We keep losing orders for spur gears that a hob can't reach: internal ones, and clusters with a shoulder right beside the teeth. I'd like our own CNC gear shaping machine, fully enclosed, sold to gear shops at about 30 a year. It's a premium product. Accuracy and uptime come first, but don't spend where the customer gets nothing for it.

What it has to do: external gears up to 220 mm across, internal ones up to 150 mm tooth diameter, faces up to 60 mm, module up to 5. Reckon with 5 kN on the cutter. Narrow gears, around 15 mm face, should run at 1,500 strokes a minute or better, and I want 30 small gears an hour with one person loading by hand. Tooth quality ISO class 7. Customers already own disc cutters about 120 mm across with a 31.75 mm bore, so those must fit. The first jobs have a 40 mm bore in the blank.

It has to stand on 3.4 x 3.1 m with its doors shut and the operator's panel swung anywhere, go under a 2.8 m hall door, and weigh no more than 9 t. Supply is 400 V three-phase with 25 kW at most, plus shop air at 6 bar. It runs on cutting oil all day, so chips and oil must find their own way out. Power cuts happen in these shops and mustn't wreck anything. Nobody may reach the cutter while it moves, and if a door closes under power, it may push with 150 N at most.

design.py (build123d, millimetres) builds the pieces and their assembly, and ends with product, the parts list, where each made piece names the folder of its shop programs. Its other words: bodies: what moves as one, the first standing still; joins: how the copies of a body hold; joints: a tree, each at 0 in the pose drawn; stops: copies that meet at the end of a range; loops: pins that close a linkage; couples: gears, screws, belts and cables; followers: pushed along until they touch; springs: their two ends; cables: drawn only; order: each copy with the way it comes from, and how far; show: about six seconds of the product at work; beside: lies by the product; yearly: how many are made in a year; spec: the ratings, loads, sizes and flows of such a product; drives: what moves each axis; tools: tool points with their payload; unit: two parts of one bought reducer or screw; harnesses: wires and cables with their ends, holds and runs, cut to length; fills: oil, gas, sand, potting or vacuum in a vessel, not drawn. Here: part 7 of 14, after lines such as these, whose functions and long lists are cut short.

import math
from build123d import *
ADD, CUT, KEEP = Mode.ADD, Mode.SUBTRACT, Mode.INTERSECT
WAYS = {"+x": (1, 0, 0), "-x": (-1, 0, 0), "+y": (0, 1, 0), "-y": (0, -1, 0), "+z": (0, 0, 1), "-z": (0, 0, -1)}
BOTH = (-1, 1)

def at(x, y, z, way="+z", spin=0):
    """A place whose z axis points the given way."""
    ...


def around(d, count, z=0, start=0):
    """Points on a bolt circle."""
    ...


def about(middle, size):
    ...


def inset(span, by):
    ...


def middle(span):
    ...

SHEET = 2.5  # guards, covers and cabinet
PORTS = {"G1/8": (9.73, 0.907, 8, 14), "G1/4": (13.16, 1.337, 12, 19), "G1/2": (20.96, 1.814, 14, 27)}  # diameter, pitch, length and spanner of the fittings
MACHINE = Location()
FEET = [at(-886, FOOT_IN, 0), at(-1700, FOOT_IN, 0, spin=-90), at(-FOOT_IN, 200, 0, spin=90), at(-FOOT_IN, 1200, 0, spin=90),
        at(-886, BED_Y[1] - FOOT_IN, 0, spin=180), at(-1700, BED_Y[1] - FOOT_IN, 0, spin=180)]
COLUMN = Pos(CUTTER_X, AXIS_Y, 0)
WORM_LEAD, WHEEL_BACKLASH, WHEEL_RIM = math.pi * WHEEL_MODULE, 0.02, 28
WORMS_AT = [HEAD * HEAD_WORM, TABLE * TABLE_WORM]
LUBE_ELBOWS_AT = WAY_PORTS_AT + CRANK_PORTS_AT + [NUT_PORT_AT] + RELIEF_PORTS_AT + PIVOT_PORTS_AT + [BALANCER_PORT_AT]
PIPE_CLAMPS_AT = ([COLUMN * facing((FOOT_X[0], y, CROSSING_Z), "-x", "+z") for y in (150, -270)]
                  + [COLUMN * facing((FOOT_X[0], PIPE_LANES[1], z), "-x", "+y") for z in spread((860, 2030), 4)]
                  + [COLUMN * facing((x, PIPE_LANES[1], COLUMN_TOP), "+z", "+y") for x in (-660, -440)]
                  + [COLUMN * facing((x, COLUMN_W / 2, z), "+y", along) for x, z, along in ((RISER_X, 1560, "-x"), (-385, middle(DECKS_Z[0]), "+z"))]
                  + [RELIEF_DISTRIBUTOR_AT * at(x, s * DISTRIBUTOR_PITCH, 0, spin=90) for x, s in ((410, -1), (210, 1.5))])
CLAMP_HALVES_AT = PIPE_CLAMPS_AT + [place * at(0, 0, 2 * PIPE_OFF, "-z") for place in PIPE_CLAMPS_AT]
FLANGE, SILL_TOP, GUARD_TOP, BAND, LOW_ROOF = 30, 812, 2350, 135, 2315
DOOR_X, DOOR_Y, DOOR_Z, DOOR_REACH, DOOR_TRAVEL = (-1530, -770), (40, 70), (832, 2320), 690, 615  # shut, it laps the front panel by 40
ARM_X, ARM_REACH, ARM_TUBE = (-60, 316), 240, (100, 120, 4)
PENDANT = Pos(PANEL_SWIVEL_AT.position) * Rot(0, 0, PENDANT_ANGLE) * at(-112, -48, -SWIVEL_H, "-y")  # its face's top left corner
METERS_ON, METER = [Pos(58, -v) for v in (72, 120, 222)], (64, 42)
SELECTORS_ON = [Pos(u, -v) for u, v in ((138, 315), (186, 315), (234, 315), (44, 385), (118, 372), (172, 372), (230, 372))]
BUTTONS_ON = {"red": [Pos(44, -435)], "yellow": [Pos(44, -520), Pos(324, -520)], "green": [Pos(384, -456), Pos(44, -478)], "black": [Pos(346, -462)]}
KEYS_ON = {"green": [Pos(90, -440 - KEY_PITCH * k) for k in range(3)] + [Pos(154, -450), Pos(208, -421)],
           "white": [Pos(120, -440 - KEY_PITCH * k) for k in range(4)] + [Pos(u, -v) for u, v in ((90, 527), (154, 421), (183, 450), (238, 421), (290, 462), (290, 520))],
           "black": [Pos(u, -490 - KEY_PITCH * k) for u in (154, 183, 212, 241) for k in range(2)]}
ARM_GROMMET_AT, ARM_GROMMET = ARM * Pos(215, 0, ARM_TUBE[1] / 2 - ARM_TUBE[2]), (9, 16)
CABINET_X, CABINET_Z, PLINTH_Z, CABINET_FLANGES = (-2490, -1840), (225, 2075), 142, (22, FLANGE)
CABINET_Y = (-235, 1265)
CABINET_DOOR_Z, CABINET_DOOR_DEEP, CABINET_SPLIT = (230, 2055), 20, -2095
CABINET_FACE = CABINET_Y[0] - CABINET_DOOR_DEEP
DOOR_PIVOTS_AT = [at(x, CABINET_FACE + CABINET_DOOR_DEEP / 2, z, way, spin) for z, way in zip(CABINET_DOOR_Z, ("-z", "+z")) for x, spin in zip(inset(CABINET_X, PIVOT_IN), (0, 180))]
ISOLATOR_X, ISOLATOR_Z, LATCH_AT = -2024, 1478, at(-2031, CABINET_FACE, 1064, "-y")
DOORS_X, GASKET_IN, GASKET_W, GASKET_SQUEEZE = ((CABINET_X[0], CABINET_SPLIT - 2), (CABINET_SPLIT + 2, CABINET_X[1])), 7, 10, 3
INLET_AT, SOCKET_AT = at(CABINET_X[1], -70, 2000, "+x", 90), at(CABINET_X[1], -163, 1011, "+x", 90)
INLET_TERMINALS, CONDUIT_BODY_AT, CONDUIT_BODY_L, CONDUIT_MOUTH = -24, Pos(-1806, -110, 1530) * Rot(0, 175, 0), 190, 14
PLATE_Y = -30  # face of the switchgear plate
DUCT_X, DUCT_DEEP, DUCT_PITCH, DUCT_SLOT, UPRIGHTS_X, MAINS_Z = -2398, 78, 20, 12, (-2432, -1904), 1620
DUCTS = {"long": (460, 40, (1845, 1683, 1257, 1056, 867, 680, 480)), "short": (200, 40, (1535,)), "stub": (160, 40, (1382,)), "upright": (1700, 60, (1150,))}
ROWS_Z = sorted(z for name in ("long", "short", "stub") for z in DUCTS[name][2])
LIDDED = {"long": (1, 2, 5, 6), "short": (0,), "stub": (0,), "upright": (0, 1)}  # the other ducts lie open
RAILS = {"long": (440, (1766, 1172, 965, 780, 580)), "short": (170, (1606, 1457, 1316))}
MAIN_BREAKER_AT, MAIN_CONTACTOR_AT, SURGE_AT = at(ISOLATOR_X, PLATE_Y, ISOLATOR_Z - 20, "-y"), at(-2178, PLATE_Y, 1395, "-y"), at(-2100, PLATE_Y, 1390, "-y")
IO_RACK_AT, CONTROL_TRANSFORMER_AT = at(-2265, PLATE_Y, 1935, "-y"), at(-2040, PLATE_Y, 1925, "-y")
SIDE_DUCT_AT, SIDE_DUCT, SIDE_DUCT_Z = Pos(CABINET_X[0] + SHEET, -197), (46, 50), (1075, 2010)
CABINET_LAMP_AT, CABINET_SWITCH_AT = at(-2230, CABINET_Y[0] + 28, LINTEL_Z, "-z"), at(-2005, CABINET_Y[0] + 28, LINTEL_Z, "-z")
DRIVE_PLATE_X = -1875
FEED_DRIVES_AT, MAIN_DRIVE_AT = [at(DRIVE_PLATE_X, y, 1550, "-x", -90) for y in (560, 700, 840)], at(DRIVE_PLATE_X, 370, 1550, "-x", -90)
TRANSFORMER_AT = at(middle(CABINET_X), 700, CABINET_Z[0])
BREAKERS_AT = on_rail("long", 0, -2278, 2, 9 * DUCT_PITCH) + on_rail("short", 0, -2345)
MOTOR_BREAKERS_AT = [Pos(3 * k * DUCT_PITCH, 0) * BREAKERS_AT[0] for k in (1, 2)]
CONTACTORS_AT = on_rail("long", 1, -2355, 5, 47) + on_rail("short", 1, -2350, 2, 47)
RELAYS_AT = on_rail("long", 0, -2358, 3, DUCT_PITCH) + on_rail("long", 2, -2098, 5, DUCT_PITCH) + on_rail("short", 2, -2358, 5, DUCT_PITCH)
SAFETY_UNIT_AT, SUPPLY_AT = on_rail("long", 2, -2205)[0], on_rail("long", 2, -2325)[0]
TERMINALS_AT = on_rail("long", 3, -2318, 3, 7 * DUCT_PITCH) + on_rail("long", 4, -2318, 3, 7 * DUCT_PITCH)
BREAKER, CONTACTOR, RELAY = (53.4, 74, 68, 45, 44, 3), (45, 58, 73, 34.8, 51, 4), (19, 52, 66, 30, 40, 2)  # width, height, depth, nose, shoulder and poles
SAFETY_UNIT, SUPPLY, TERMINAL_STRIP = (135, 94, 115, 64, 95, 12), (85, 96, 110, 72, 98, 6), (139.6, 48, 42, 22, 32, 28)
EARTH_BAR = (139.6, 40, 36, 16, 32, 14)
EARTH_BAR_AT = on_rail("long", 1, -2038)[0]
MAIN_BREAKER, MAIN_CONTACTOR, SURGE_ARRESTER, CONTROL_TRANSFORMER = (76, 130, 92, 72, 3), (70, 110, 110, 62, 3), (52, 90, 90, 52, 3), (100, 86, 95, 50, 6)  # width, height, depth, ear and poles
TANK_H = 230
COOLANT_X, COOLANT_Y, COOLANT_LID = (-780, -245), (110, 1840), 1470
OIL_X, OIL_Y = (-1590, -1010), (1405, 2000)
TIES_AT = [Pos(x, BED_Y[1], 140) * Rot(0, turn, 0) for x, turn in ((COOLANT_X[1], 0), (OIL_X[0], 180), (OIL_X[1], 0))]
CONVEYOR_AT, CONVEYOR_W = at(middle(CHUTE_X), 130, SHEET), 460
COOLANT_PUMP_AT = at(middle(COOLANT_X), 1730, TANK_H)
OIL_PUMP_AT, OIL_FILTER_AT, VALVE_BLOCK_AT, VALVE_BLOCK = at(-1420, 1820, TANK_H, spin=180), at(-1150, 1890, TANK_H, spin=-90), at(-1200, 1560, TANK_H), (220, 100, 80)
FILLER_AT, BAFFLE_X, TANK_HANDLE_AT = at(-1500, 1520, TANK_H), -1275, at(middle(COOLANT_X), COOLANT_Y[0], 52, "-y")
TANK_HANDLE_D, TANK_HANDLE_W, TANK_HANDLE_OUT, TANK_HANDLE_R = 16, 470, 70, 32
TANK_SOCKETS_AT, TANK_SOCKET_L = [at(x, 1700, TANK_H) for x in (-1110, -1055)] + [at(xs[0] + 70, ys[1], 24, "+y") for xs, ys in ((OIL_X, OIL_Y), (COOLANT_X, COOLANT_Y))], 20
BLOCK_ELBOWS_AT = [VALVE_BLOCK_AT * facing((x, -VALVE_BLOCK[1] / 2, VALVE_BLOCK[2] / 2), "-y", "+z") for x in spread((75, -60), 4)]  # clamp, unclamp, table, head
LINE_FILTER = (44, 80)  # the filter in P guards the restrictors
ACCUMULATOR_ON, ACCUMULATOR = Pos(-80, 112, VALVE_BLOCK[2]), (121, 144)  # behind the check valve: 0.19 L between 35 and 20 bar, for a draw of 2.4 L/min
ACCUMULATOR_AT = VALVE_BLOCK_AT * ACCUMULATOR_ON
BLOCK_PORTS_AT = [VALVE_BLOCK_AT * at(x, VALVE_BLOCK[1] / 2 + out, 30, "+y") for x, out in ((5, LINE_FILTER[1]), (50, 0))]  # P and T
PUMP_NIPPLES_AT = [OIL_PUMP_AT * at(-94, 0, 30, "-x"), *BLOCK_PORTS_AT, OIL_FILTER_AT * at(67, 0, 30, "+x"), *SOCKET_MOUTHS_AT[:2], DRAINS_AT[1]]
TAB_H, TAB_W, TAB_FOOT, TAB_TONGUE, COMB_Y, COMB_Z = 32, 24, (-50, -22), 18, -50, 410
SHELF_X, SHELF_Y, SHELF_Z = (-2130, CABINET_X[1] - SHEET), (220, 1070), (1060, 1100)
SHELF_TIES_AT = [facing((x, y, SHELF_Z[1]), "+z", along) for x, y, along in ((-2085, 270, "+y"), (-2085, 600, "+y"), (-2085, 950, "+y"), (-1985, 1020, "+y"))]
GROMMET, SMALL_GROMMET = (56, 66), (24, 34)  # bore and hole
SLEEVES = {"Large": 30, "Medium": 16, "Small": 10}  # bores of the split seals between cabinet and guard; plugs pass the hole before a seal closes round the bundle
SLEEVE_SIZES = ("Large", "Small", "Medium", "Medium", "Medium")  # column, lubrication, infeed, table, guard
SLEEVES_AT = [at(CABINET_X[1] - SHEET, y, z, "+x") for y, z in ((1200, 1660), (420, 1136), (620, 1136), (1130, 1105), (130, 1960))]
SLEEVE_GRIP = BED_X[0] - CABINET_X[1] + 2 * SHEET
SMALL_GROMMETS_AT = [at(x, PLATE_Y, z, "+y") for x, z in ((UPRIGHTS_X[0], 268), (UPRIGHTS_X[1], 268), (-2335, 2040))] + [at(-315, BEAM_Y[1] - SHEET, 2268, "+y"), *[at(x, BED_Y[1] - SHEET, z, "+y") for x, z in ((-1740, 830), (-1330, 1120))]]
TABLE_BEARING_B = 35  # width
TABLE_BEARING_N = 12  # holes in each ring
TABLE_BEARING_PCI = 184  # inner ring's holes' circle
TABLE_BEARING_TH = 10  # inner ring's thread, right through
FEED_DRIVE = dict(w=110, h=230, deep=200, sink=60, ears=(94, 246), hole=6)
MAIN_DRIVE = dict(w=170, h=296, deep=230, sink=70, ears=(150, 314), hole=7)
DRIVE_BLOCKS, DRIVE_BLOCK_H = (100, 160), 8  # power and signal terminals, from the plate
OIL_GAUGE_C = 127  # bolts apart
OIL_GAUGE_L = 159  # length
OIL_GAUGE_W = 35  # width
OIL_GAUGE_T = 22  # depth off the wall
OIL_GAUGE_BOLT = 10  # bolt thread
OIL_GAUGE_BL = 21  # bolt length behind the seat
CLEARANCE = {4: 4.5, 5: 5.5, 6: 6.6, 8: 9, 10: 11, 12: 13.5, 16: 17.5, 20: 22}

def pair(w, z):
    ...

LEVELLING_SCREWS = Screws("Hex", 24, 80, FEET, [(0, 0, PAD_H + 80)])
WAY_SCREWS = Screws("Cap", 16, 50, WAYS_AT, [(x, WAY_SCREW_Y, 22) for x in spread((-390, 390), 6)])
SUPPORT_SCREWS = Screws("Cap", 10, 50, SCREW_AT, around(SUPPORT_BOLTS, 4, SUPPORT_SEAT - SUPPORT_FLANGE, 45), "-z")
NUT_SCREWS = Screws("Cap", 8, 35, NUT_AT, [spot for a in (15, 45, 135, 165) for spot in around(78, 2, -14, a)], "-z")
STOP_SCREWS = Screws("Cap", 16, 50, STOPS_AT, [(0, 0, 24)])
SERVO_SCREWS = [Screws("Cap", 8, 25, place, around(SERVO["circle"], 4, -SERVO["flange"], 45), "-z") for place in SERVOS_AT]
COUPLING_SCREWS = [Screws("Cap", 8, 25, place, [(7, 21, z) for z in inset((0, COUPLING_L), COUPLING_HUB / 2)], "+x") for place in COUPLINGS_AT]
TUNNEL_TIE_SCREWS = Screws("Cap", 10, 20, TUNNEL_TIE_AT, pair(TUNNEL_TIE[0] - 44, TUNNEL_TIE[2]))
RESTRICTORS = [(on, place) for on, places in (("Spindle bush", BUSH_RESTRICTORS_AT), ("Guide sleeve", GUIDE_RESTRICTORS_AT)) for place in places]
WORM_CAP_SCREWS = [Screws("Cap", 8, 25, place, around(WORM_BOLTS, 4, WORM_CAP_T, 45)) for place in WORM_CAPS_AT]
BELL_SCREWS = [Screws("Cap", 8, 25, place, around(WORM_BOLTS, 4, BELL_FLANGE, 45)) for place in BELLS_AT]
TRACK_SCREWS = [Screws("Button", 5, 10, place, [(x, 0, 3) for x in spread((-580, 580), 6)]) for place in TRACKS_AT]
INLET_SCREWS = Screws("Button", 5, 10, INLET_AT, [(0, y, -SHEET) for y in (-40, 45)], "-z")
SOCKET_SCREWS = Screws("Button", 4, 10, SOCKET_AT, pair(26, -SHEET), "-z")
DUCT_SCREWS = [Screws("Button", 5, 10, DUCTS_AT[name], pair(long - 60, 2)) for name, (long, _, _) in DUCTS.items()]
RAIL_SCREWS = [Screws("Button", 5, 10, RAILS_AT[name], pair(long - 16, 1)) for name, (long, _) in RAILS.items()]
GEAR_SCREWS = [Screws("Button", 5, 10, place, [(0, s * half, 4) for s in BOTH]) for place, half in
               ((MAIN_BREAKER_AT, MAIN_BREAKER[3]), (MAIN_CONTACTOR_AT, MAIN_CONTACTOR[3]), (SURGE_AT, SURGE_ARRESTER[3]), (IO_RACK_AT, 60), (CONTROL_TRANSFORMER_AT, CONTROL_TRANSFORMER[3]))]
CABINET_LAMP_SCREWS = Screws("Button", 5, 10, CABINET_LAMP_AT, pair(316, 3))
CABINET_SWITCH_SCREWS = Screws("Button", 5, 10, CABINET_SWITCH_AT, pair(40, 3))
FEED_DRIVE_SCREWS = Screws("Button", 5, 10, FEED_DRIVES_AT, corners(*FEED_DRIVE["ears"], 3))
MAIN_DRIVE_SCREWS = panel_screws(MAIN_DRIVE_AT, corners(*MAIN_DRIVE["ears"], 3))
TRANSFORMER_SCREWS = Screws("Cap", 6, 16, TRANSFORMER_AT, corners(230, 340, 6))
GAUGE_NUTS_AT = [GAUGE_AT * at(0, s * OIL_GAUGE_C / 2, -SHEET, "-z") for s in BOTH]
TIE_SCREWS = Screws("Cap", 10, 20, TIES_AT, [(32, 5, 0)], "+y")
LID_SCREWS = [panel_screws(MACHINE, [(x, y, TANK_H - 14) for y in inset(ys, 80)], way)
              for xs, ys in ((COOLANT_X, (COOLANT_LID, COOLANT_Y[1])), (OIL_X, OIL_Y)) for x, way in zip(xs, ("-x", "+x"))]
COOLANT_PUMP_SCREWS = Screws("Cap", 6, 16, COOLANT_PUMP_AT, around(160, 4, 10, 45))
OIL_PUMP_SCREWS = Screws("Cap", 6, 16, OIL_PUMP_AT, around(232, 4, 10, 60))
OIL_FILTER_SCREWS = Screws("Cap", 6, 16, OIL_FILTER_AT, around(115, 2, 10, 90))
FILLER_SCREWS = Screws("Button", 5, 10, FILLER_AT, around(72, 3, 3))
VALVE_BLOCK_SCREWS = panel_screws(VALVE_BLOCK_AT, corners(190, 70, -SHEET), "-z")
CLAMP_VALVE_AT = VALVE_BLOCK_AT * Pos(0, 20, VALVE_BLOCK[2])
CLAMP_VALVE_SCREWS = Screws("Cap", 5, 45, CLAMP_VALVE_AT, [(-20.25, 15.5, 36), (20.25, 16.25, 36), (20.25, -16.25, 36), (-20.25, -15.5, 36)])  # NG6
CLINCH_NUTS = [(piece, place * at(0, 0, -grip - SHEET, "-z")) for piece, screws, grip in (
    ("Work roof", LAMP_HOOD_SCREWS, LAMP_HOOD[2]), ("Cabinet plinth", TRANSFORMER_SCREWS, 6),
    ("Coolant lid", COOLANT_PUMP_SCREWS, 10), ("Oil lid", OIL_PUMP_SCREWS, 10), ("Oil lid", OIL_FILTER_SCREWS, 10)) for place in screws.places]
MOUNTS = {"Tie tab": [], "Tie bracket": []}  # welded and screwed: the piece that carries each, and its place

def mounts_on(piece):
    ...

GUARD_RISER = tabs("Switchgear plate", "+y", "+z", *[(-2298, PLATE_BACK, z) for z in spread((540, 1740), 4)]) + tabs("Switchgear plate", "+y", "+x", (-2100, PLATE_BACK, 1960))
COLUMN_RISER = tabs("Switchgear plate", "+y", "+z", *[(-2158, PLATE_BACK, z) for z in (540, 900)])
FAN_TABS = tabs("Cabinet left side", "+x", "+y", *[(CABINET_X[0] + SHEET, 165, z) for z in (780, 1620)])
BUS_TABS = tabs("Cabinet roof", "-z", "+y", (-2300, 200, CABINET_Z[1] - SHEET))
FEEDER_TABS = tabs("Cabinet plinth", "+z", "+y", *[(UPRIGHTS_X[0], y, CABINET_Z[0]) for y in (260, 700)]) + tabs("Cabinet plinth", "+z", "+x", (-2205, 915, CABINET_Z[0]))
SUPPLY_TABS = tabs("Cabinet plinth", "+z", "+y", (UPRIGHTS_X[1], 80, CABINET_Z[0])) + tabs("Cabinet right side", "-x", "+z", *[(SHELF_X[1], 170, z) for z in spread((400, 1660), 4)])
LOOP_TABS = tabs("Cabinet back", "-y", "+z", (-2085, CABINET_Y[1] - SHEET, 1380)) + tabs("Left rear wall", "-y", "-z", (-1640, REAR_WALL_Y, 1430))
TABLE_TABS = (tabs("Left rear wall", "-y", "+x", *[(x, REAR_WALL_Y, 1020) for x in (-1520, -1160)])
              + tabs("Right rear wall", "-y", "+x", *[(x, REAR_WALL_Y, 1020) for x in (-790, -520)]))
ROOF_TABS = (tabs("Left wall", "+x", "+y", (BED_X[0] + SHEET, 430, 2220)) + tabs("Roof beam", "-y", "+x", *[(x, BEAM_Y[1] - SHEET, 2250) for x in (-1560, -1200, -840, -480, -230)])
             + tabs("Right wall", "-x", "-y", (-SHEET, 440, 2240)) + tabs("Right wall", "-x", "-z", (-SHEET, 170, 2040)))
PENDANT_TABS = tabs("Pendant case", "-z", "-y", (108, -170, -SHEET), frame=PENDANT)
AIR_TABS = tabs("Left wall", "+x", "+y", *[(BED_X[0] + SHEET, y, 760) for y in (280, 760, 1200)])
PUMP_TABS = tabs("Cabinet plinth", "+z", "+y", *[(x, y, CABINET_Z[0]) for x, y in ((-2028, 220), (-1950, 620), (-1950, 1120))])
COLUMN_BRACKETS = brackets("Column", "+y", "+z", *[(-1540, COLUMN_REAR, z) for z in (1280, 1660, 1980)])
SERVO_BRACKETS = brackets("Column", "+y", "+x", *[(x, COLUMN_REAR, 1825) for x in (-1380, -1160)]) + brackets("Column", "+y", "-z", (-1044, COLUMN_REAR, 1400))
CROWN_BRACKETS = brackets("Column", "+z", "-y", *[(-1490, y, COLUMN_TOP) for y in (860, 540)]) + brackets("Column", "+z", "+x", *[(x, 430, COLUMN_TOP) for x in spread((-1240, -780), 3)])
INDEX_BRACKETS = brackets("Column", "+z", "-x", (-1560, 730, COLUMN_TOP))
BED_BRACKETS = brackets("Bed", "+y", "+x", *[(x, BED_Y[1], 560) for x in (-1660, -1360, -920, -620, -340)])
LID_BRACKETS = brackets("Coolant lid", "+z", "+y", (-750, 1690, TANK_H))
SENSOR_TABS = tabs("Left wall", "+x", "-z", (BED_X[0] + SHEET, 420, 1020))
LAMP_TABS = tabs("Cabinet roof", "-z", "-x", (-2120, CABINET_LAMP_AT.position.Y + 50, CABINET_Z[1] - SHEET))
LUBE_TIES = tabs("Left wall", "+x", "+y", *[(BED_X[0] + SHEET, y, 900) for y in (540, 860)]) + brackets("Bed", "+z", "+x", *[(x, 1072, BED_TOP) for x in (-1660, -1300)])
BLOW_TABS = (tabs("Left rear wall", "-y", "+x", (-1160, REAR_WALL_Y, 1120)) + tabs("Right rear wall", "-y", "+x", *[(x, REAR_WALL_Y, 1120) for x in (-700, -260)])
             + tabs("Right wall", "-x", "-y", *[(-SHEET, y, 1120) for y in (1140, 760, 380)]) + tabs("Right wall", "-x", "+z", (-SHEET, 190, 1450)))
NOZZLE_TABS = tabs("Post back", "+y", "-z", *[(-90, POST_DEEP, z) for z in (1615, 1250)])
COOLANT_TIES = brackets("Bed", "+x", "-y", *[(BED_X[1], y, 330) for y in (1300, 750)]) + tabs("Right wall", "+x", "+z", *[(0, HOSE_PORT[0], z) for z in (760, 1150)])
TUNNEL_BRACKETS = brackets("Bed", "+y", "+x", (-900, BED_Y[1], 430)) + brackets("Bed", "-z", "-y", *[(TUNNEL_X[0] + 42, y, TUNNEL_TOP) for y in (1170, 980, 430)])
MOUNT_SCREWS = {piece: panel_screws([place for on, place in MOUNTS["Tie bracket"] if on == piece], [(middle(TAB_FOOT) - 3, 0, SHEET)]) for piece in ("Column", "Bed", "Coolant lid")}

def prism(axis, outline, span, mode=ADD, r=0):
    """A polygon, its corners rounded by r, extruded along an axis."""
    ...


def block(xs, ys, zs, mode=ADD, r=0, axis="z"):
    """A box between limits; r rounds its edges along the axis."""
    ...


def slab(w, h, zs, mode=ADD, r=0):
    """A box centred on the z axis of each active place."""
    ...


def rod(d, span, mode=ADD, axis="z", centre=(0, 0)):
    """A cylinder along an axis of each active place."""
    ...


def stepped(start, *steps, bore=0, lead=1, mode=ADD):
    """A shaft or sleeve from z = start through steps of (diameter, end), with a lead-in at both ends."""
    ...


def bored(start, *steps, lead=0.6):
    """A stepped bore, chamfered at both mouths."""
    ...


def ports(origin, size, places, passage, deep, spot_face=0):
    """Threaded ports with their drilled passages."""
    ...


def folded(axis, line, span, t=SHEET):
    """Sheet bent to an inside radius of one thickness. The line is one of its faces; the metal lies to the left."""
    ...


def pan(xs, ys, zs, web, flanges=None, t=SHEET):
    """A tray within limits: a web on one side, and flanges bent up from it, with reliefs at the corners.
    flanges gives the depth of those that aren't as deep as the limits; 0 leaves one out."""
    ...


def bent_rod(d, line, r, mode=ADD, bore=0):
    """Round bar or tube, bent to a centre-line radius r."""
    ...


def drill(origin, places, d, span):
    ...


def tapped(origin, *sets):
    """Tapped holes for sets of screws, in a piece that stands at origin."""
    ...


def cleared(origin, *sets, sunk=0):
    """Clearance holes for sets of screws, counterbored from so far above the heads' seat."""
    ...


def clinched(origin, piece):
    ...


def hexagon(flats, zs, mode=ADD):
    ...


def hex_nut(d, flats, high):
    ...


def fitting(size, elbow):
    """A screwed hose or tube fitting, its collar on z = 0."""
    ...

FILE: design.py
def gasket(xs, all_round):
    """A door's rubber profile. It is squeezed on the sides' flanges, and on lintel, sill and overlap strip, which stand one sheet further back."""
    outside = [inset(span, GASKET_IN) for span in (xs, CABINET_DOOR_Z)]
    (left, right), heights = [inset(span, GASKET_W) for span in outside]
    deep = (CABINET_FACE + SHEET, CABINET_Y[0] + SHEET + GASKET_SQUEEZE)
    with BuildPart() as seal:
        block(outside[0], deep, outside[1], r=4, axis="y")
        block((left, right if all_round else xs[1]), deep, heights, CUT)
        for x, flange in zip(CABINET_X, CABINET_FLANGES):
            block(about(x, 2 * flange + 1), (CABINET_Y[0] + GASKET_SQUEEZE, deep[1]), CABINET_DOOR_Z, CUT)
    return seal.part


def make_wide_door_gasket():
    return gasket(DOORS_X[0], all_round=False)


def make_narrow_door_gasket():
    return gasket(DOORS_X[1], all_round=True)


def make_earth_stud():
    with BuildPart() as stud:
        stepped(0, (22, 5), (6, 15), lead=0.4)
        hexagon(10, (6.2, 11.4))
    return stud.part


def make_mains_inlet():
    with BuildPart() as inlet:
        slab(54, 120, (0, 50), r=20)
        rod(42, (-84, -50), axis="y", centre=(0, 26))
        rod(30, (0, 44), CUT)
        rod(28, (-84, INLET_TERMINALS), CUT, "y", (0, 29))
        tapped(INLET_AT, INLET_SCREWS)
    return inlet.part


def make_conduit_body():
    half, span = 21, (16, CONDUIT_BODY_L - 40)
    with BuildPart() as body:
        stepped(0, (34, CONDUIT_BODY_L - 14), (30, CONDUIT_BODY_L))
        block(about(0, 2 * half), (-half, half), span, r=18, axis="y")
        block(about(0, 2 * half + 3), (-half - 3, -half), inset(span, -1.5), r=19, axis="y")  # cover
        for z in inset(span, 10):
            rod(8, (-half - 5, -half), axis="y", centre=(0, z))
        hexagon(38, (span[1] + 10, span[1] + 24))
        bored(0, (24, CONDUIT_MOUTH), (19, CONDUIT_BODY_L - CONDUIT_MOUTH), (24, CONDUIT_BODY_L))
    return body.part


def make_valve_socket():
    with BuildPart() as socket:
        slab(38, 26, (0, 24), r=4)
        tapped(SOCKET_AT, SOCKET_SCREWS)
    return socket.part


def make_switchgear_plate():
    with BuildPart() as plate:
        pan(inset(CABINET_X, SHEET), (PLATE_Y, PLATE_Y + FLANGE), inset(CABINET_Z, 12), "-y", {"-z": 0, "+z": 0})
        block((DUCT_X, -1950), about(PLATE_Y, 10), (270, 395), CUT, r=10, axis="y")  # for the machine's cables
        drill(MACHINE, SMALL_GROMMETS_AT[:3], SMALL_GROMMET[1], (0, SHEET))
        tapped(MACHINE, *DUCT_SCREWS, *RAIL_SCREWS, *GEAR_SCREWS)
    return plate.part


def side_channel(over, zs):
    deep, half = SIDE_DUCT[0] + over, SIDE_DUCT[1] / 2 + over
    folded("z", [(0, -half), (deep, -half), (deep, half), (0, half)], zs)


def make_side_duct():
    with BuildPart() as channel:
        side_channel(0, SIDE_DUCT_Z)
        with Locations(at(SIDE_DUCT[0], 0, middle(SIDE_DUCT_Z), "+x")):
            with GridLocations(20, 0, 41, 1):
                slab(9, 28, (-SHEET, 0), CUT)
    return channel.part


def make_side_duct_strap():
    with BuildPart() as strap:
        side_channel(SHEET, (0, 25))
    return strap.part


def make_side_duct_shoe():
    with BuildPart() as shoe:
        side_channel(SHEET, (0, 60))
    return shoe.part


def make_drive_plate():
    with BuildPart() as plate:
        pan((DRIVE_PLATE_X, CABINET_X[1] - SHEET), (240, 950), (1300, 1800), "-x", {"-z": 0, "+z": 0})
        tapped(MACHINE, FEED_DRIVE_SCREWS, MAIN_DRIVE_SCREWS)
    return plate.part


def duct(name, windows=()):
    """windows: where its fingers are broken out for other ducts."""
    long, wide, _ = DUCTS[name]
    with BuildPart() as channel:
        slab(long, wide, (0, DUCT_DEEP))
        slab(long, wide + 1.6, (DUCT_DEEP - 3, DUCT_DEEP))
        slab(long, wide - 4, (2, DUCT_DEEP), CUT)
        with GridLocations(DUCT_PITCH, 0, long // DUCT_PITCH - 1, 1):
            slab(DUCT_SLOT, wide + 2, (8, DUCT_DEEP - 7), CUT)
        for x in windows:
            block(about(x, 38), about(0, wide + 2), (8, DUCT_DEEP - 7), CUT)
        with Locations(*pair(long - 60, 0)):
            rod(CLEARANCE[5], (0, 2), CUT)
    return channel.part


def duct_lid(name):
    long, wide, _ = DUCTS[name]
    with BuildPart() as lid:
        slab(long, wide + 4, (DUCT_DEEP - 6, DUCT_DEEP + 2))
        slab(long, wide + 1.7, (DUCT_DEEP - 3, DUCT_DEEP), CUT)
        slab(long, wide + 0.1, (DUCT_DEEP - 6, DUCT_DEEP), CUT)
    return lid.part


def mounting_rail(name):
    long = RAILS[name][0]
    half = [(13.5, 0), (13.5, 6.5), (17.5, 6.5), (17.5, 7.5), (12.5, 7.5), (12.5, 1)]
    with BuildPart() as rail:  # DIN rail 35 x 7.5
        prism("x", half + [(-y, z) for y, z in half[::-1]], about(0, long))
        with GridLocations(25, 0, int(long / 25) - 2, 1):
            slab(15, 5.2, (0, 1), CUT)
        with Locations(*pair(long - 16, 0)):
            rod(CLEARANCE[5], (0, 1), CUT)
    return rail.part


def make_long_duct():
    return duct("long")


def make_long_duct_lid():
    return duct_lid("long")


def make_short_duct():
    return duct("short")


def make_short_duct_lid():
    return duct_lid("short")


def make_stub_duct():
    return duct("stub")


def make_stub_duct_lid():
    return duct_lid("stub")


def make_upright_duct():
    return duct("upright", [z - DUCTS["upright"][2][0] for z in (*ROWS_Z, MAINS_Z)])


def make_upright_duct_lid():
    return duct_lid("upright")


def make_long_rail():
    return mounting_rail("long")


def make_short_rail():
    return mounting_rail("short")


def rail_device(w, h, deep, nose, shoulder, poles):
    """A device that snaps on a 35 mm rail, with a row of terminal screws on each shoulder."""
    with BuildPart() as device:
        slab(w, h, (0, shoulder + 5.5))
        slab(w, nose, (0, deep + 5.5))
        slab(w, 34, (0, 5.5), CUT)
        slab(w, 35.2, (4.3, 5.5), CUT)
        with GridLocations(w / poles, (h + nose) / 2, poles, 2):
            rod(min(7, 0.6 * w / poles, (h - nose) / 3), (shoulder, shoulder + 5.5), CUT)
    return device.part


def make_circuit_breaker():
    with BuildPart() as breaker:
        add(rail_device(*BREAKER))
        block(about(0, 48), (2, 16), (73.5, 83), r=3, axis="x")  # toggle
        with GridLocations(BREAKER[0] / 3, 0, 2, 1):
            slab(1, BREAKER[3], (72.5, 73.5), CUT)  # seams between the poles
    return breaker.part


def make_main_drive_breaker():
    return make_circuit_breaker()


def make_feed_drive_breaker():
    return make_circuit_breaker()


def make_motor_breaker():
    with BuildPart() as breaker:
        add(make_circuit_breaker())
        rod(12, (73.5, 75.5), centre=(0, -11))  # dial for the motor's current
    return breaker.part


def make_contactor():
    return rail_device(*CONTACTOR)


def make_relay():
    return rail_device(*RELAY)


def make_safety_controller():
    face = SAFETY_UNIT[2] + 5.5
    with BuildPart() as controller:
        add(rail_device(*SAFETY_UNIT))
        block((-45, 60), (2, 22), (face - 2, face), CUT, r=2)  # window of the status lamps
        with Locations((8, 12)), GridLocations(12, 0, 8, 1):
            rod(4, (face - 2, face - 1))
    return controller.part


def make_power_supply():
    return rail_device(*SUPPLY)


def make_terminal_strip():
    return rail_device(*TERMINAL_STRIP)


def make_earth_bar():
    return rail_device(*EARTH_BAR)

def plate_device(w, h, deep, ear, poles, floor=0.4):
    """A device screwed to the plate by two ears, with a row of terminal pockets at top and bottom."""
    with BuildPart() as device:
        slab(22, 2 * ear + 14, (0, 4), r=4)
        slab(w, h, (0, 0.7 * deep), r=2)
        slab(w, 0.6 * h, (0, deep), r=2)
        slab(w / 3, h / 5, (deep, deep + 6), r=2)
        with GridLocations(w / poles, 0.88 * h, poles, 2):
            slab(0.6 * w / poles, 0.14 * h, (floor * deep, deep), CUT)
        with GridLocations(0, 2 * ear, 1, 2):
            rod(CLEARANCE[5], (0, 4), CUT)
    return device.part


def make_main_breaker():
    up = (0, ISOLATOR_Z - MAIN_BREAKER_AT.position.Z)
    with BuildPart() as breaker:
        add(plate_device(*MAIN_BREAKER))
        slab(72, 90, (98, 135), r=5)  # the operator; its funnel takes the door handle's shaft
        rod(44, (135, 172), centre=up)
        rod(28, (150, 172), CUT, centre=up)
    return breaker.part


def make_main_contactor():
    return plate_device(*MAIN_CONTACTOR)


def make_surge_arrester():
    return plate_device(*SURGE_ARRESTER)


def make_control_transformer():
    return plate_device(*CONTROL_TRANSFORMER, floor=0.57)


def make_io_rack():
    with BuildPart() as rack:
        slab(22, 134, (0, 4), r=4)
        slab(210, 106, (0, 30))
        with GridLocations(35, 0, 6, 1):
            slab(33, 106, (30, 85))
        cleared(IO_RACK_AT, GEAR_SCREWS[3])
    return rack.part


def make_io_plug():
    with BuildPart() as plug:
        slab(17, 66, (0, 36), r=2)
    return plug.part


def make_cabinet_lamp():
    with BuildPart() as lamp:
        slab(332, 30, (0, 3), r=4)
        slab(300, 44, (3, 30), r=3)
        with Locations(*pair(288, 0)):
            slab(12, 34, (30, 66), r=3)
        rod(26, about(0, 280), axis="x", centre=(0, 48))
        rod(14, (22, 28), axis="y", centre=(-75, 16))  # switch
        cleared(CABINET_LAMP_AT, CABINET_LAMP_SCREWS)
    return lamp.part


def make_cabinet_door_switch():
    with BuildPart() as switch:
        slab(54, 20, (0, 3), r=3)
        slab(26, 40, (3, 58), r=3)
        cleared(CABINET_SWITCH_AT, CABINET_SWITCH_SCREWS)
    return switch.part


def drive_housing(w, h, deep, sink, ears, hole):
    with BuildPart() as housing:
        slab(w, h, (0, deep))
        fillet(housing.edges().filter_by(Axis.Y).group_by(Axis.Z)[-1], 4)
        slab(w, ears[1] + 2.5 * hole, (0, 3))
        with GridLocations(w / 8, 0, 7, 1):
            slab(w / 14, h, (5, sink - 4), CUT)  # heat sink
        with GridLocations(*ears, 2, 2):
            rod(hole, (0, 3), CUT)
        for z in DRIVE_BLOCKS:
            slab(60, h + 2 * DRIVE_BLOCK_H, about(z, 20))
        with GridLocations(w, h / 12, 2, 9):
            slab(4, 6, inset((sink, deep), 30), CUT)  # vents
        with Locations((0, 0.35 * h)):
            slab(0.8 * w, 30, (deep, deep + 2))  # display and keys
    return housing.part


def make_feed_drive_housing():
    return drive_housing(**FEED_DRIVE)


def make_main_drive_housing():
    return drive_housing(**MAIN_DRIVE)


def make_transformer():
    with BuildPart() as transformer:
        slab(260, 380, (0, 6), r=6)
        slab(90, 360, (6, 360))
        with GridLocations(0, 125, 1, 3):
            slab(180, 118, (75, 290), r=35)
        cleared(TRANSFORMER_AT, TRANSFORMER_SCREWS)
    return transformer.part


def make_cable_shelf():
    with BuildPart() as shelf:
        pan(SHELF_X, SHELF_Y, SHELF_Z, "+z")
        with Locations(*SHELF_TIES_AT):
            with GridLocations(0, 30, 1, 2):
                slab(14, 8, (-SHEET, 0), CUT, r=2)
    return shelf.part


def make_tie_comb():
    """Each of the machine's cables is tied to one of its teeth."""
    with BuildPart() as comb:
        folded("x", [(COMB_Y + SHEET, COMB_Z - 14), (COMB_Y + SHEET, COMB_Z + 20), (PLATE_Y, COMB_Z + 20), (PLATE_Y, COMB_Z + 42)], (DUCT_X + 10, DUCT_X + 430))
        with Locations(at(DUCT_X + 220, COMB_Y, COMB_Z, "+y")):
            with GridLocations(DUCT_PITCH, 0, 22, 1):
                slab(9, 16, (0, SHEET), CUT, r=2)
    return comb.part


def tie_mount():
    (heel, riser), half = TAB_FOOT, TAB_W / 2
    folded("y", [(heel, 0), (riser, 0), (riser, TAB_H - SHEET), (TAB_TONGUE, TAB_H - SHEET)], (-half, half))
    with GridLocations(0, TAB_W, 1, 2):
        slab(12, 10, (TAB_H - SHEET, TAB_H), CUT, r=2)


def make_tie_tab():
    with BuildPart() as tab:
        tie_mount()
    return tab.part


def make_tie_bracket():
    with BuildPart() as bracket:
        tie_mount()
        drill(MOUNTS["Tie bracket"][0][1], MOUNT_SCREWS["Column"].first, CLEARANCE[6], (-SHEET, 0))
    return bracket.part


def grommet(bore, hole, grip):
    with BuildPart() as ring:
        stepped(-3, (hole + 3, 0), (hole, grip), (hole + 3, grip + 3), bore=bore, lead=1.5)
    return ring.part


def make_grommet():
    return grommet(*GROMMET, SHEET)


def make_arm_grommet():
    return grommet(*ARM_GROMMET, ARM_TUBE[2])


def make_small_grommet():
    return grommet(*SMALL_GROMMET, SHEET)


def sleeves_at(size):
    return [place for place, fitted in zip(SLEEVES_AT, SLEEVE_SIZES) if fitted == size]


def make_large_cable_seal():
    return grommet(SLEEVES["Large"], GROMMET[1], SLEEVE_GRIP)


def make_medium_cable_seal():
    return grommet(SLEEVES["Medium"], GROMMET[1], SLEEVE_GRIP)


def make_small_cable_seal():
    return grommet(SLEEVES["Small"], GROMMET[1], SLEEVE_GRIP)


# ---------------------------------------------------------------- coolant and oil units
def tank(xs, ys):
    """Floor and ends, in one bent plate."""
    with BuildPart() as vessel:
        folded("x", [(ys[0], TANK_H), (ys[0], 0), (ys[1], 0), (ys[1], TANK_H)], inset(xs, SHEET))
        drill(MACHINE, GAUGE_NUTS_AT, OIL_GAUGE_BOLT + 0.5, (-SHEET, 0))
        drill(MACHINE, TANK_SOCKETS_AT[2:], 19, (-SHEET, 0))
    return vessel.part


def tank_side(xs, ys):
    """It is welded oil-tight along the floor and up both ends."""
    with BuildPart() as side:
        block((xs[0], xs[0] + SHEET), ys, (0, TANK_H), r=2, axis="x")
        cleared(MACHINE, *LID_SCREWS)
    return side.part


def tank_lid(xs, ys):
    pan(inset(xs, SHEET), inset(ys, SHEET + 0.5), (TANK_H - 26, TANK_H), "+z")
    tapped(MACHINE, *LID_SCREWS)


def make_coolant_tank():
    return tank(COOLANT_X, COOLANT_Y)


def make_oil_tank():
    return tank(OIL_X, OIL_Y)


def make_coolant_tank_side():
    return tank_side(COOLANT_X, COOLANT_Y)


def make_oil_tank_side():
    return tank_side(OIL_X, OIL_Y)


def make_coolant_lid():
    with BuildPart() as lid:
        tank_lid(COOLANT_X, (COOLANT_LID, COOLANT_Y[1]))
        drill(MACHINE, [COOLANT_PUMP_AT], 140, (-SHEET, 0))
        clinched(MACHINE, "Coolant lid")
        tapped(MACHINE, MOUNT_SCREWS["Coolant lid"])
    return lid.part


def make_oil_lid():
    with BuildPart() as lid:
        tank_lid(OIL_X, OIL_Y)
        drill(MACHINE, [OIL_PUMP_AT], 190, (-SHEET, 0))
        drill(MACHINE, [OIL_FILTER_AT], 89, (-SHEET, 0))
        drill(MACHINE, TANK_SOCKETS_AT[:2], 19, (-SHEET, 0))
        drill(MACHINE, [FILLER_AT], 52, (-SHEET, 0))
        tapped(MACHINE, FILLER_SCREWS)
        clinched(MACHINE, "Oil lid")
        cleared(MACHINE, VALVE_BLOCK_SCREWS)
    return lid.part


def make_oil_gauge_gauge():
    with BuildPart() as gauge:
        Box(OIL_GAUGE_W, OIL_GAUGE_L, OIL_GAUGE_T - 5, align=(Align.CENTER, Align.CENTER, Align.MIN))
        fillet(gauge.edges().filter_by(Axis.Z), 8)
        with Locations((0, 0, OIL_GAUGE_T - 5)):
            Box(OIL_GAUGE_W * 0.5, OIL_GAUGE_C - 26, 4, mode=Mode.SUBTRACT)  # window
        with Locations((0, OIL_GAUGE_C / 2, 0), (0, -OIL_GAUGE_C / 2, 0)):
            Cylinder(OIL_GAUGE_BOLT / 2, OIL_GAUGE_BL, align=(Align.CENTER, Align.CENTER, Align.MAX))
        with BuildSketch(Plane.XY.offset(OIL_GAUGE_T - 5)):
            with Locations((0, OIL_GAUGE_C / 2), (0, -OIL_GAUGE_C / 2)):
                RegularPolygon(OIL_GAUGE_BOLT * 0.75, 6, major_radius=False)
        extrude(amount=5)
    return gauge.part


def make_gauge_nut():
    return hex_nut(OIL_GAUGE_BOLT, 16, 8.4)


def make_tank_baffle():
    """Between the returns and the pump: the oil goes round its far end, and sheds its air on the way."""
    with BuildPart() as baffle:
        folded("y", [(0, 190), (0, 0), (30, 0)], (OIL_Y[0] + 120, OIL_Y[1] - 8))
    return baffle.part


def make_tank_handle():
    with BuildPart() as handle:
        bent_rod(TANK_HANDLE_D, [(s * TANK_HANDLE_W / 2, 0, z) for s in BOTH for z in (0, TANK_HANDLE_OUT)[::-s]], TANK_HANDLE_R)
    return handle.part


def make_tank_socket():
    with BuildPart() as socket:
        stepped(0, (30, TANK_SOCKET_L), bore=PORTS["G1/2"][0])
    return socket.part


def make_drain_plug():
    d, _, long, flats = PORTS["G1/2"]
    with BuildPart() as plug:
        stepped(-long, (d, 0), (flats, 3), lead=0.5)
        hexagon(19, (3, 11))
    return plug.part


def make_filler_cap():
    with BuildPart() as filler:
        stepped(-90, (50, 0), (84, 3), (44, 20), (58, 52), lead=3)
        cleared(FILLER_AT, FILLER_SCREWS)
    return filler.part


def make_pump_nipple():
    return fitting("G1/2", elbow=False)


def make_tank_tie():
    with BuildPart() as tie:
        folded("z", [(0, 48), (0, 0), (50, 0)], about(0, 50), 5)
        cleared(TIES_AT[0], TIE_SCREWS)
    return tie.part


def make_chip_conveyor():
    with BuildPart() as conveyor:
        prism("x", [(0, 0), (1190, 0), (1660, 820), (1890, 820), (1890, 950), (1605, 950), (1125, 110), (0, 110)], about(0, CONVEYOR_W), r=30)  # its head overhangs the tank, for a bin
        prism("x", [(30, 85), (1140, 85), (1620, 925), (1890, 925), (1890, 990), (30, 990)], about(0, CONVEYOR_W - 40), CUT)
        block((CONVEYOR_W / 2, CONVEYOR_W / 2 + 90), (1760, 1870), (825, 940), r=10, axis="x")
        rod(110, (640, 825), centre=(CONVEYOR_W / 2 + 60, 1815))
    return conveyor.part


def make_coolant_pump():
    with BuildPart() as pump:
        stepped(-180, (136, -130), (60, 0), (180, 10), (100, 70), (138, 250), lead=4)
        rod(44, (0, 95), axis="x", centre=(0, 38))
        rod(18, (-75, 0), axis="x", centre=(0, 38))  # for the wash-down line
        block(about(0, 80), (60, 105), (130, 210), r=5, axis="y")
        cleared(COOLANT_PUMP_AT, COOLANT_PUMP_SCREWS)
    return pump.part


def make_oil_pump():
    with BuildPart() as pump:
        stepped(-185, (26, -160), (92, -60), (180, 0), (250, 10), (180, 50), (196, 322), lead=4)
        with PolarLocations(98, 24, 7.5):
            slab(24, 12, (50, 240), CUT)
        block(about(0, 110), (80, 150), (80, 190), r=6, axis="y")
        slab(200, 200, (322, 354), r=8)  # the motor's fan draws its air through the drain cooler
        for s in BOTH:
            bent_rod(10, [(108, s * 24, 0), (108, s * 24, 338), (90, s * 24, 338)], 12)
        rod(32, (-94, 0), axis="x", centre=(0, 30))
        ports(OIL_PUMP_AT, "G1/2", PUMP_NIPPLES_AT[:1], 12, 40)
        cleared(OIL_PUMP_AT, OIL_PUMP_SCREWS)
    return pump.part


def make_return_filter():
    with BuildPart() as unit:
        stepped(-105, (83, 0), (101, 70), lead=4)
        slab(30, 135, (0, 10), r=10)
        rod(38, (0, 67), axis="x", centre=(0, 30))
        ports(OIL_FILTER_AT, "G1/2", PUMP_NIPPLES_AT[3:4], 12, 40)
        cleared(OIL_FILTER_AT, OIL_FILTER_SCREWS)
    return unit.part


def make_valve_block():
    w, deep, h = VALVE_BLOCK
    with BuildPart() as manifold:
        slab(w, deep, (0, h), r=3)
        rod(30, (w / 2, w / 2 + 55), axis="x", centre=(0, h / 2))  # relief valve
        rod(14, (h, h + 100), centre=(-85, -32))
        rod(63, (-46, -18), axis="y", centre=(-85, h + 125))  # gauge
        with Locations(VALVE_BLOCK_AT.inverse() * BLOCK_PORTS_AT[0]):
            rod(LINE_FILTER[0], (-LINE_FILTER[1], 0))
        block(about(ACCUMULATOR_ON.position.X, 50), (0, ACCUMULATOR_ON.position.Y + 25), (0, h), r=3)
        ports(VALVE_BLOCK_AT, "G1/2", [*BLOCK_PORTS_AT, ACCUMULATOR_AT], 12, 40)
        ports(VALVE_BLOCK_AT, "G1/4", BLOCK_ELBOWS_AT, 7, 40)
        tapped(VALVE_BLOCK_AT, VALVE_BLOCK_SCREWS, CLAMP_VALVE_SCREWS)
    return manifold.part


def make_accumulator():
    """Keeps the oil film in bush and guide while the ram runs down, and then empties itself through them."""
    (d, _, long, _), (shell, high) = PORTS["G1/2"], ACCUMULATOR
    with BuildPart() as vessel:
        rod(shell, (16, high - 14))
        fillet(vessel.edges().filter_by(GeomType.CIRCLE), 52)
        stepped(-long, (d, 0), (28, high))
        hexagon(41, (0, 14))
        rod(12, (-long, 16), CUT)
    return vessel.part


def make_clamp_valve():
    with BuildPart() as valve:
        slab(65, 46, (0, 46))
        rod(44, about(0, 213), axis="x", centre=(0, 23))
        with Locations(*pair(130, 0)):
            slab(28, 28, (40, 83), r=3)
        cleared(CLAMP_VALVE_AT, CLAMP_VALVE_SCREWS, sunk=12)
    return valve.part


# ---------------------------------------------------------------- the product's words
IRON, STEEL_SHEET, PLATE, PLATE_ALLOY = "cast iron GJL-300", "steel DC01", "mild steel S235", "aluminium 5052-H32"
BEARING_STEEL, SWITCHGEAR = "bearing steel 100Cr6", "PA6-GF30 V0"
VIOLET, PALE, WHITE, GREY = "#7772c6 paint", "#cdc9ba paint", "#eeebe0 paint", "#a3a5a3 paint"
CREAM, DARK, BLACK = "#dcc783 paint", "#383a39 paint", "black paint"
FEED_SERVO = "AC servo motor 130 flange, 3 kW at 2000 rpm, 3000 at most, plain shaft, absolute encoder"
BREAKER_UNIT = "moulded-case breaker 3-pole 40 A, 25 kA, with rotary operator"
CLAMP_UNIT = "rotary hydraulic cylinder 70 x 8 with union, 11 kN at 35 bar"
DOOR_UNIT = "rodless air cylinder 16 x 625, 120 N at 6 bar"
TRACK_UNIT = "roller track slide 28, rail 1240, slider 500"
SWIVEL_UNIT = "support arm swivel 92, torque hinge with friction brake and stops"
HINGE_UNIT = "weld-on stop hinge 13 x 70, opens 115 degrees"
PIVOT_UNIT = "weld-on concealed pivot hinge 20 x 70, opens 115 degrees"
LATCH_UNIT = "rack rod latch: quarter-turn handle 28 x 146 with detent and key, two rods 8, weld-on guides"
DISPLAY_UNIT = "CNC control with 10.4 inch display, 290 x 220, 4 axes, 24 V"
TOWER_UNIT = "light tower 58 mm, 3 segments, tube 260, LED 24 V"
EXCHANGER_UNIT = "cabinet air-to-air heat exchanger 230 V 60 W"
PUSH_BUTTON, SQUARE_KEY = "industrial push button 22 mm, snap-in, 24 V", "lit push button 16 mm, square, snap-in, 24 V"


def made(material, finish, **more):
    return {"material": material, "finish": finish, **more}


def bought(name, material, finish, grams, **more):
    return {"bought": name, "material": material, "finish": finish, "grams": grams, **more}


def thread(male, d, pitch, start, end):
    return {"male": male, "d": d, "pitch": pitch, "from": [0, 0, start], "to": [0, 0, end]}


def locking(d, pitch, outside, wide, grams):
    return bought(f"precision lock nut M{d} x {pitch}, {outside} x {wide}", "alloy steel 42CrMo4", "blackened steel", grams, threads=[thread(False, d, pitch, 0, wide)])


def spot(place, x=0, y=0, z=0):
    return [round(v, 3) for v in (place * Pos(x, y, z)).position]


def holes(origin, screws, grip=SHEET):
    """The tapped holes of a bought unit."""
    pitch = {4: 0.7, 5: 0.8, 6: 1, 8: 1.25}[screws.d]
    return [{"male": False, "d": screws.d, "pitch": pitch, "from": spot(origin.inverse() * place, z=-grip), "to": spot(origin.inverse() * place, z=-screws.length - 2)} for place in screws.first]


def screwed(name, size, grams):
    d, pitch, long, _ = PORTS[size]
    return bought(name, "steel", "zinc steel", grams, threads=[thread(True, d, pitch, 0, -long)])


def port_threads(origin, size, places):
    d, pitch, long, _ = PORTS[size]
    return [{"male": False, "d": d, "pitch": pitch, "from": spot(origin.inverse() * place), "to": spot(origin.inverse() * place, z=-long - 3)} for place in places]


def one(*names, k=1):
    return [f"{name}-{k}" for name in names]


def each(name, count):
    return [f"{name}-{k + 1}" for k in range(count if isinstance(count, int) else len(count))]


def rings(name, k=1):
    return one(f"{name} outer", f"{name} inner", k=k)


def screws_of(*sets):
    return [copy for screws in sets for copy in screws.copies]


def direction(place, length=1):
    return [round(v * length, 5) for v in Plane(place).z_dir]


def put(copies, way="+z", travel=60, **more):
    """A step of the assembly: copies come from the side named, or along a place's z axis."""
    copies = [copies if copies[0] == "@" or copies[-1].isdigit() else f"{copies}-1"] if isinstance(copies, str) else copies
    return {"put": copies, **more} if "path" in more else {"put": copies, "from": list(WAYS[way]) if isinstance(way, str) else direction(way), "travel": travel, **more}


def fasten(*sets, travel=0, then=(), aside=0):
    """Steps that put in sets of screws, one for each way that they point.
    Seen from their place outward, they go on by the moves in then, or so far aside from the set's middle."""
    steps = []
    for screws in sets:
        paths, centre = {}, sum((place.position for place in screws.places), Vector()) / len(screws.places)
        for copy, place in zip(screws.copies, screws.places):
            moves = [Plane(place).z_dir * (travel or screws.length + 2), *([(place.position - centre).normalized() * aside] if aside else then)]
            paths.setdefault(tuple(tuple(round(v, 3) for v in move) for move in moves), []).append(copy)
        steps += [put(copies, path=[list(move) for move in path]) for path, copies in paths.items()]
    return steps


def track(k):
    """A door track; its slider is pushed aside for the screws under it."""
    screws = TRACK_SCREWS[k - 1].copies
    return [put(one("Door track", "Door slider", k=k)), put(screws[3:], travel=30), put(screws[:3], travel=30, aside={f"Door slider-{k}": [DOOR_TRAVEL, 0, 0]})]


def unit(name, steps, way="+z", travel=60, **more):
    """A unit that is built aside, and then put in."""
    return [{"group": name, "steps": steps}, put(f"@{name}", way, travel, **more)]


def tabbed(piece, way="+z", travel=60, *more):
    """A panel, with the tabs that are welded to it."""
    sides = {}
    for copy, place in zip(mounts_on(piece), [place for on, place in MOUNTS["Tie tab"] if on == piece]):
        sides.setdefault(tuple(direction(place, 60)), []).append(copy)
    return unit(piece.lower(), [put(piece), *more, *[put(copies, path=[list(side)]) for side, copies in sides.items()]], way, travel)


def bracket_steps(piece):
    return [*[put(copy, place) for copy, place in zip(mounts_on(piece), MOUNT_SCREWS[piece].places)], *fasten(MOUNT_SCREWS[piece])]


def clamp_halves(first):
    return [put(copy, place, 20) for copy, place in zip(each("Pipe clamp half", CLAMP_HALVES_AT)[first:], PIPE_CLAMPS_AT)]


def nuts_in(piece):
    return [copy for copy, (on, _) in zip(each("Clinch nut", CLINCH_NUTS), CLINCH_NUTS) if on == piece]


def clinch(piece):
    return put(nuts_in(piece), "-z", 20)


def restrictors_in(piece):
    return {copy: place for copy, (on, place) in zip(each("Restrictor", RESTRICTORS), RESTRICTORS) if on == piece}


def restrict(piece):
    return [put(copy, place, 15) for copy, place in restrictors_in(piece).items()]


def coupling(k, way):
    """Its screws go in loose, and are tightened in place."""
    return unit(f"coupling {k}", [put(f"Coupling-{k}"), *fasten(COUPLING_SCREWS[k - 1])], way, 200)


def screw_in(name, places, *numbers):
    """Fittings, each along its port's axis."""
    return [put(f"{name}-{k}", places[k - 1], 16) for k in numbers]


def worm_drive(k):
    """Worm, bearings and cap of head (1) or table (2)."""
    return [put(f"Worm-{k}", "+y", 26 * WORM_LEAD, lead=WORM_LEAD, at=spot(WORMS_AT[k - 1])), put(rings("Worm bearing", 2 * k - 1), "-y", 40), put(rings("Worm bearing", 2 * k), "+y", 80),
            put(f"Worm spacer-{2 * k - 1}", "-y", 40), put(f"Worm spacer-{2 * k}", "+y", 80),
            *unit(f"cap {k}", [put(f"Worm cap-{k}"), put(f"Worm ring-{k}", "+y", 20)], "-y", 20), *fasten(WORM_CAP_SCREWS[k - 1])]


def worm_servo(k):
    """Bell, coupling and servo of head (1) or table (2)."""
    return [*unit(f"bell {k}", [put(f"Motor bell-{k}"), put([f"Worm seal-{k}", f"Worm ring-{k + 2}"], "-y", 20)], "+y", 90), *fasten(BELL_SCREWS[k - 1], travel=230),
            *coupling(k, "+y"), put(one("Feed servo case", "Feed servo shaft", k=k), "+y", 80), *fasten(SERVO_SCREWS[k - 1])]


def worm_body(k):
    return one("Worm", "Coupling", "Feed servo shaft", k=k) + [f"Worm bearing inner-{2 * k - 1}", f"Worm bearing inner-{2 * k}"] + COUPLING_SCREWS[k - 1].copies


def joint(name, kind, on, moves, where, axis, **more):
    return {"name": name, "type": kind, "on": on, "moves": moves, "at": spot(where), "axis": list(WAYS[axis]), **more}


def draped(d, finish, *points):
    """A line that hangs through points, each on a body."""
    line = [Vector(*p) for _, p in points]
    ways = [(line[min(k + 1, len(line) - 1)] - line[max(k - 1, 0)]).normalized() for k in range(len(line))]
    return {"d": d, "finish": finish, "through": [[body, spot(Pos(*p)), spot(Pos(way))] for (body, p), way in zip(points, ways)]}


def mouth(place, size, elbow=True):
    """Where a line leaves a fitting: along this place's z axis."""
    flats = PORTS[size][3]
    return place * (at(1.3 * flats, 0, 0.9 * flats, "+x") if elbow else Pos(0, 0, 1.4 * flats))


def on_column(*points):
    return [spot(COLUMN, *p) for p in points]


TABLE_BEARING_THREADS = [{"male": False, "d": TABLE_BEARING_TH, "pitch": 1.5, "from": spot(Pos(x, y, TABLE_BEARING_B)), "to": spot(Pos(x, y))} for x, y, _ in around(TABLE_BEARING_PCI, TABLE_BEARING_N)]
GAUGE_THREADS = [{"male": True, "d": OIL_GAUGE_BOLT, "pitch": 1.5, "from": [0, y, 0], "to": [0, y, -OIL_GAUGE_BL]} for y in about(0, OIL_GAUGE_C)]
PANEL_DEVICES = (each("Panel meter", METERS_ON) + each("Selector switch", SELECTORS_ON) + [copy for colour, places in BUTTONS_ON.items() for copy in each(f"{colour.title()} button", places)]
                 + [copy for colour, places in KEYS_ON.items() for copy in each(f"{colour.title()} key", places)])
RAIL_DEVICES = {"Circuit breaker": BREAKERS_AT, "Motor breaker": MOTOR_BREAKERS_AT, "Contactor": CONTACTORS_AT, "Relay": RELAYS_AT, "Safety controller": [SAFETY_UNIT_AT], "Power supply": [SUPPLY_AT], "Terminal strip": TERMINALS_AT,
                "Earth bar": [EARTH_BAR_AT]}
RAIL_BY_HEIGHT = {z: f"{name.title()} rail-{k + 1}" for name, (_, heights) in RAILS.items() for k, z in enumerate(heights)}
DRIVE_BREAKERS = one("Main drive breaker") + each("Feed drive breaker", FEED_DRIVES_AT)
SIDE_RAIL, DRIVE_RAILS, SIDE_TERMINALS = "Short rail-4", ["Short rail-6", "Short rail-5"], f"Terminal strip-{len(TERMINALS_AT) + 1}"
CABLE_SEALS = [f"{size} cable seal-{SLEEVE_SIZES[:k + 1].count(size)}" for k, size in enumerate(SLEEVE_SIZES)]
DUCT_LIDS = [(f"{name.title()} duct lid-{n + 1}", f"{name.title()} duct-{k + 1}") for name, rows in LIDDED.items() for n, k in enumerate(rows)]
PAST_SIDE_DUCT = [[0, -52, 0], [40, 0, 0], [0, -200, 0]]
BEHIND = PENDANT * Rot(180, 0, 0)
PIVOTS = list(zip(each("Lower pivot seat", 2) + each("Upper pivot seat", 2), each("Pivot leaf", DOOR_PIVOTS_AT)))
ROD_GUIDES = one("Upper rod guide", "Lower rod guide")

ORDER = [
    put(each("Levelling pad", FEET)),
    *unit("bed", [put("Bed"), put("Tunnel tie", "-z"), *fasten(TUNNEL_TIE_SCREWS), *[step for k, (screw, foot) in enumerate(zip(LEVELLING_SCREWS.copies, FEET), 1) for step in
                                unit(f"foot {k}", [put(screw), put(f"Levelling nut-{k}", "-z", 80)], path=[[0, 0, 65], direction(foot * Rot(90, 0, 0), 200)])]]),
    # radial infeed
    put(each("Way", 2)), *fasten(WAY_SCREWS), put(each("Way strip", 2)), put(each("End stop", 2)), *fasten(STOP_SCREWS), put(each("Buffer", 2)),
    *unit("infeed", [
        put("Drive bracket"), put(one("Screw support housing", "Screw support inner"), path=[[-45, 0, 0], [0, 180, 0]]), *fasten(SUPPORT_SCREWS),
        put(one("Ball screw", "Ball nut"), "+x", 130), put("Screw lock nut", path=[[-55, 0, 0], [0, 150, 0]]), put("Nut bracket", "+x", 420), *fasten(NUT_SCREWS),
        *screw_in("Lube elbow", LUBE_ELBOWS_AT, 5), put(rings("Tail bearing"), "+x", 30), put("Tail circlip", "+x", 10), put("Tail bracket", "+x", 40),
        *coupling(3, "-x"), put(one("Feed servo case", "Feed servo shaft", k=3), "-x", 80), *fasten(SERVO_SCREWS[2])], "+z", 250),
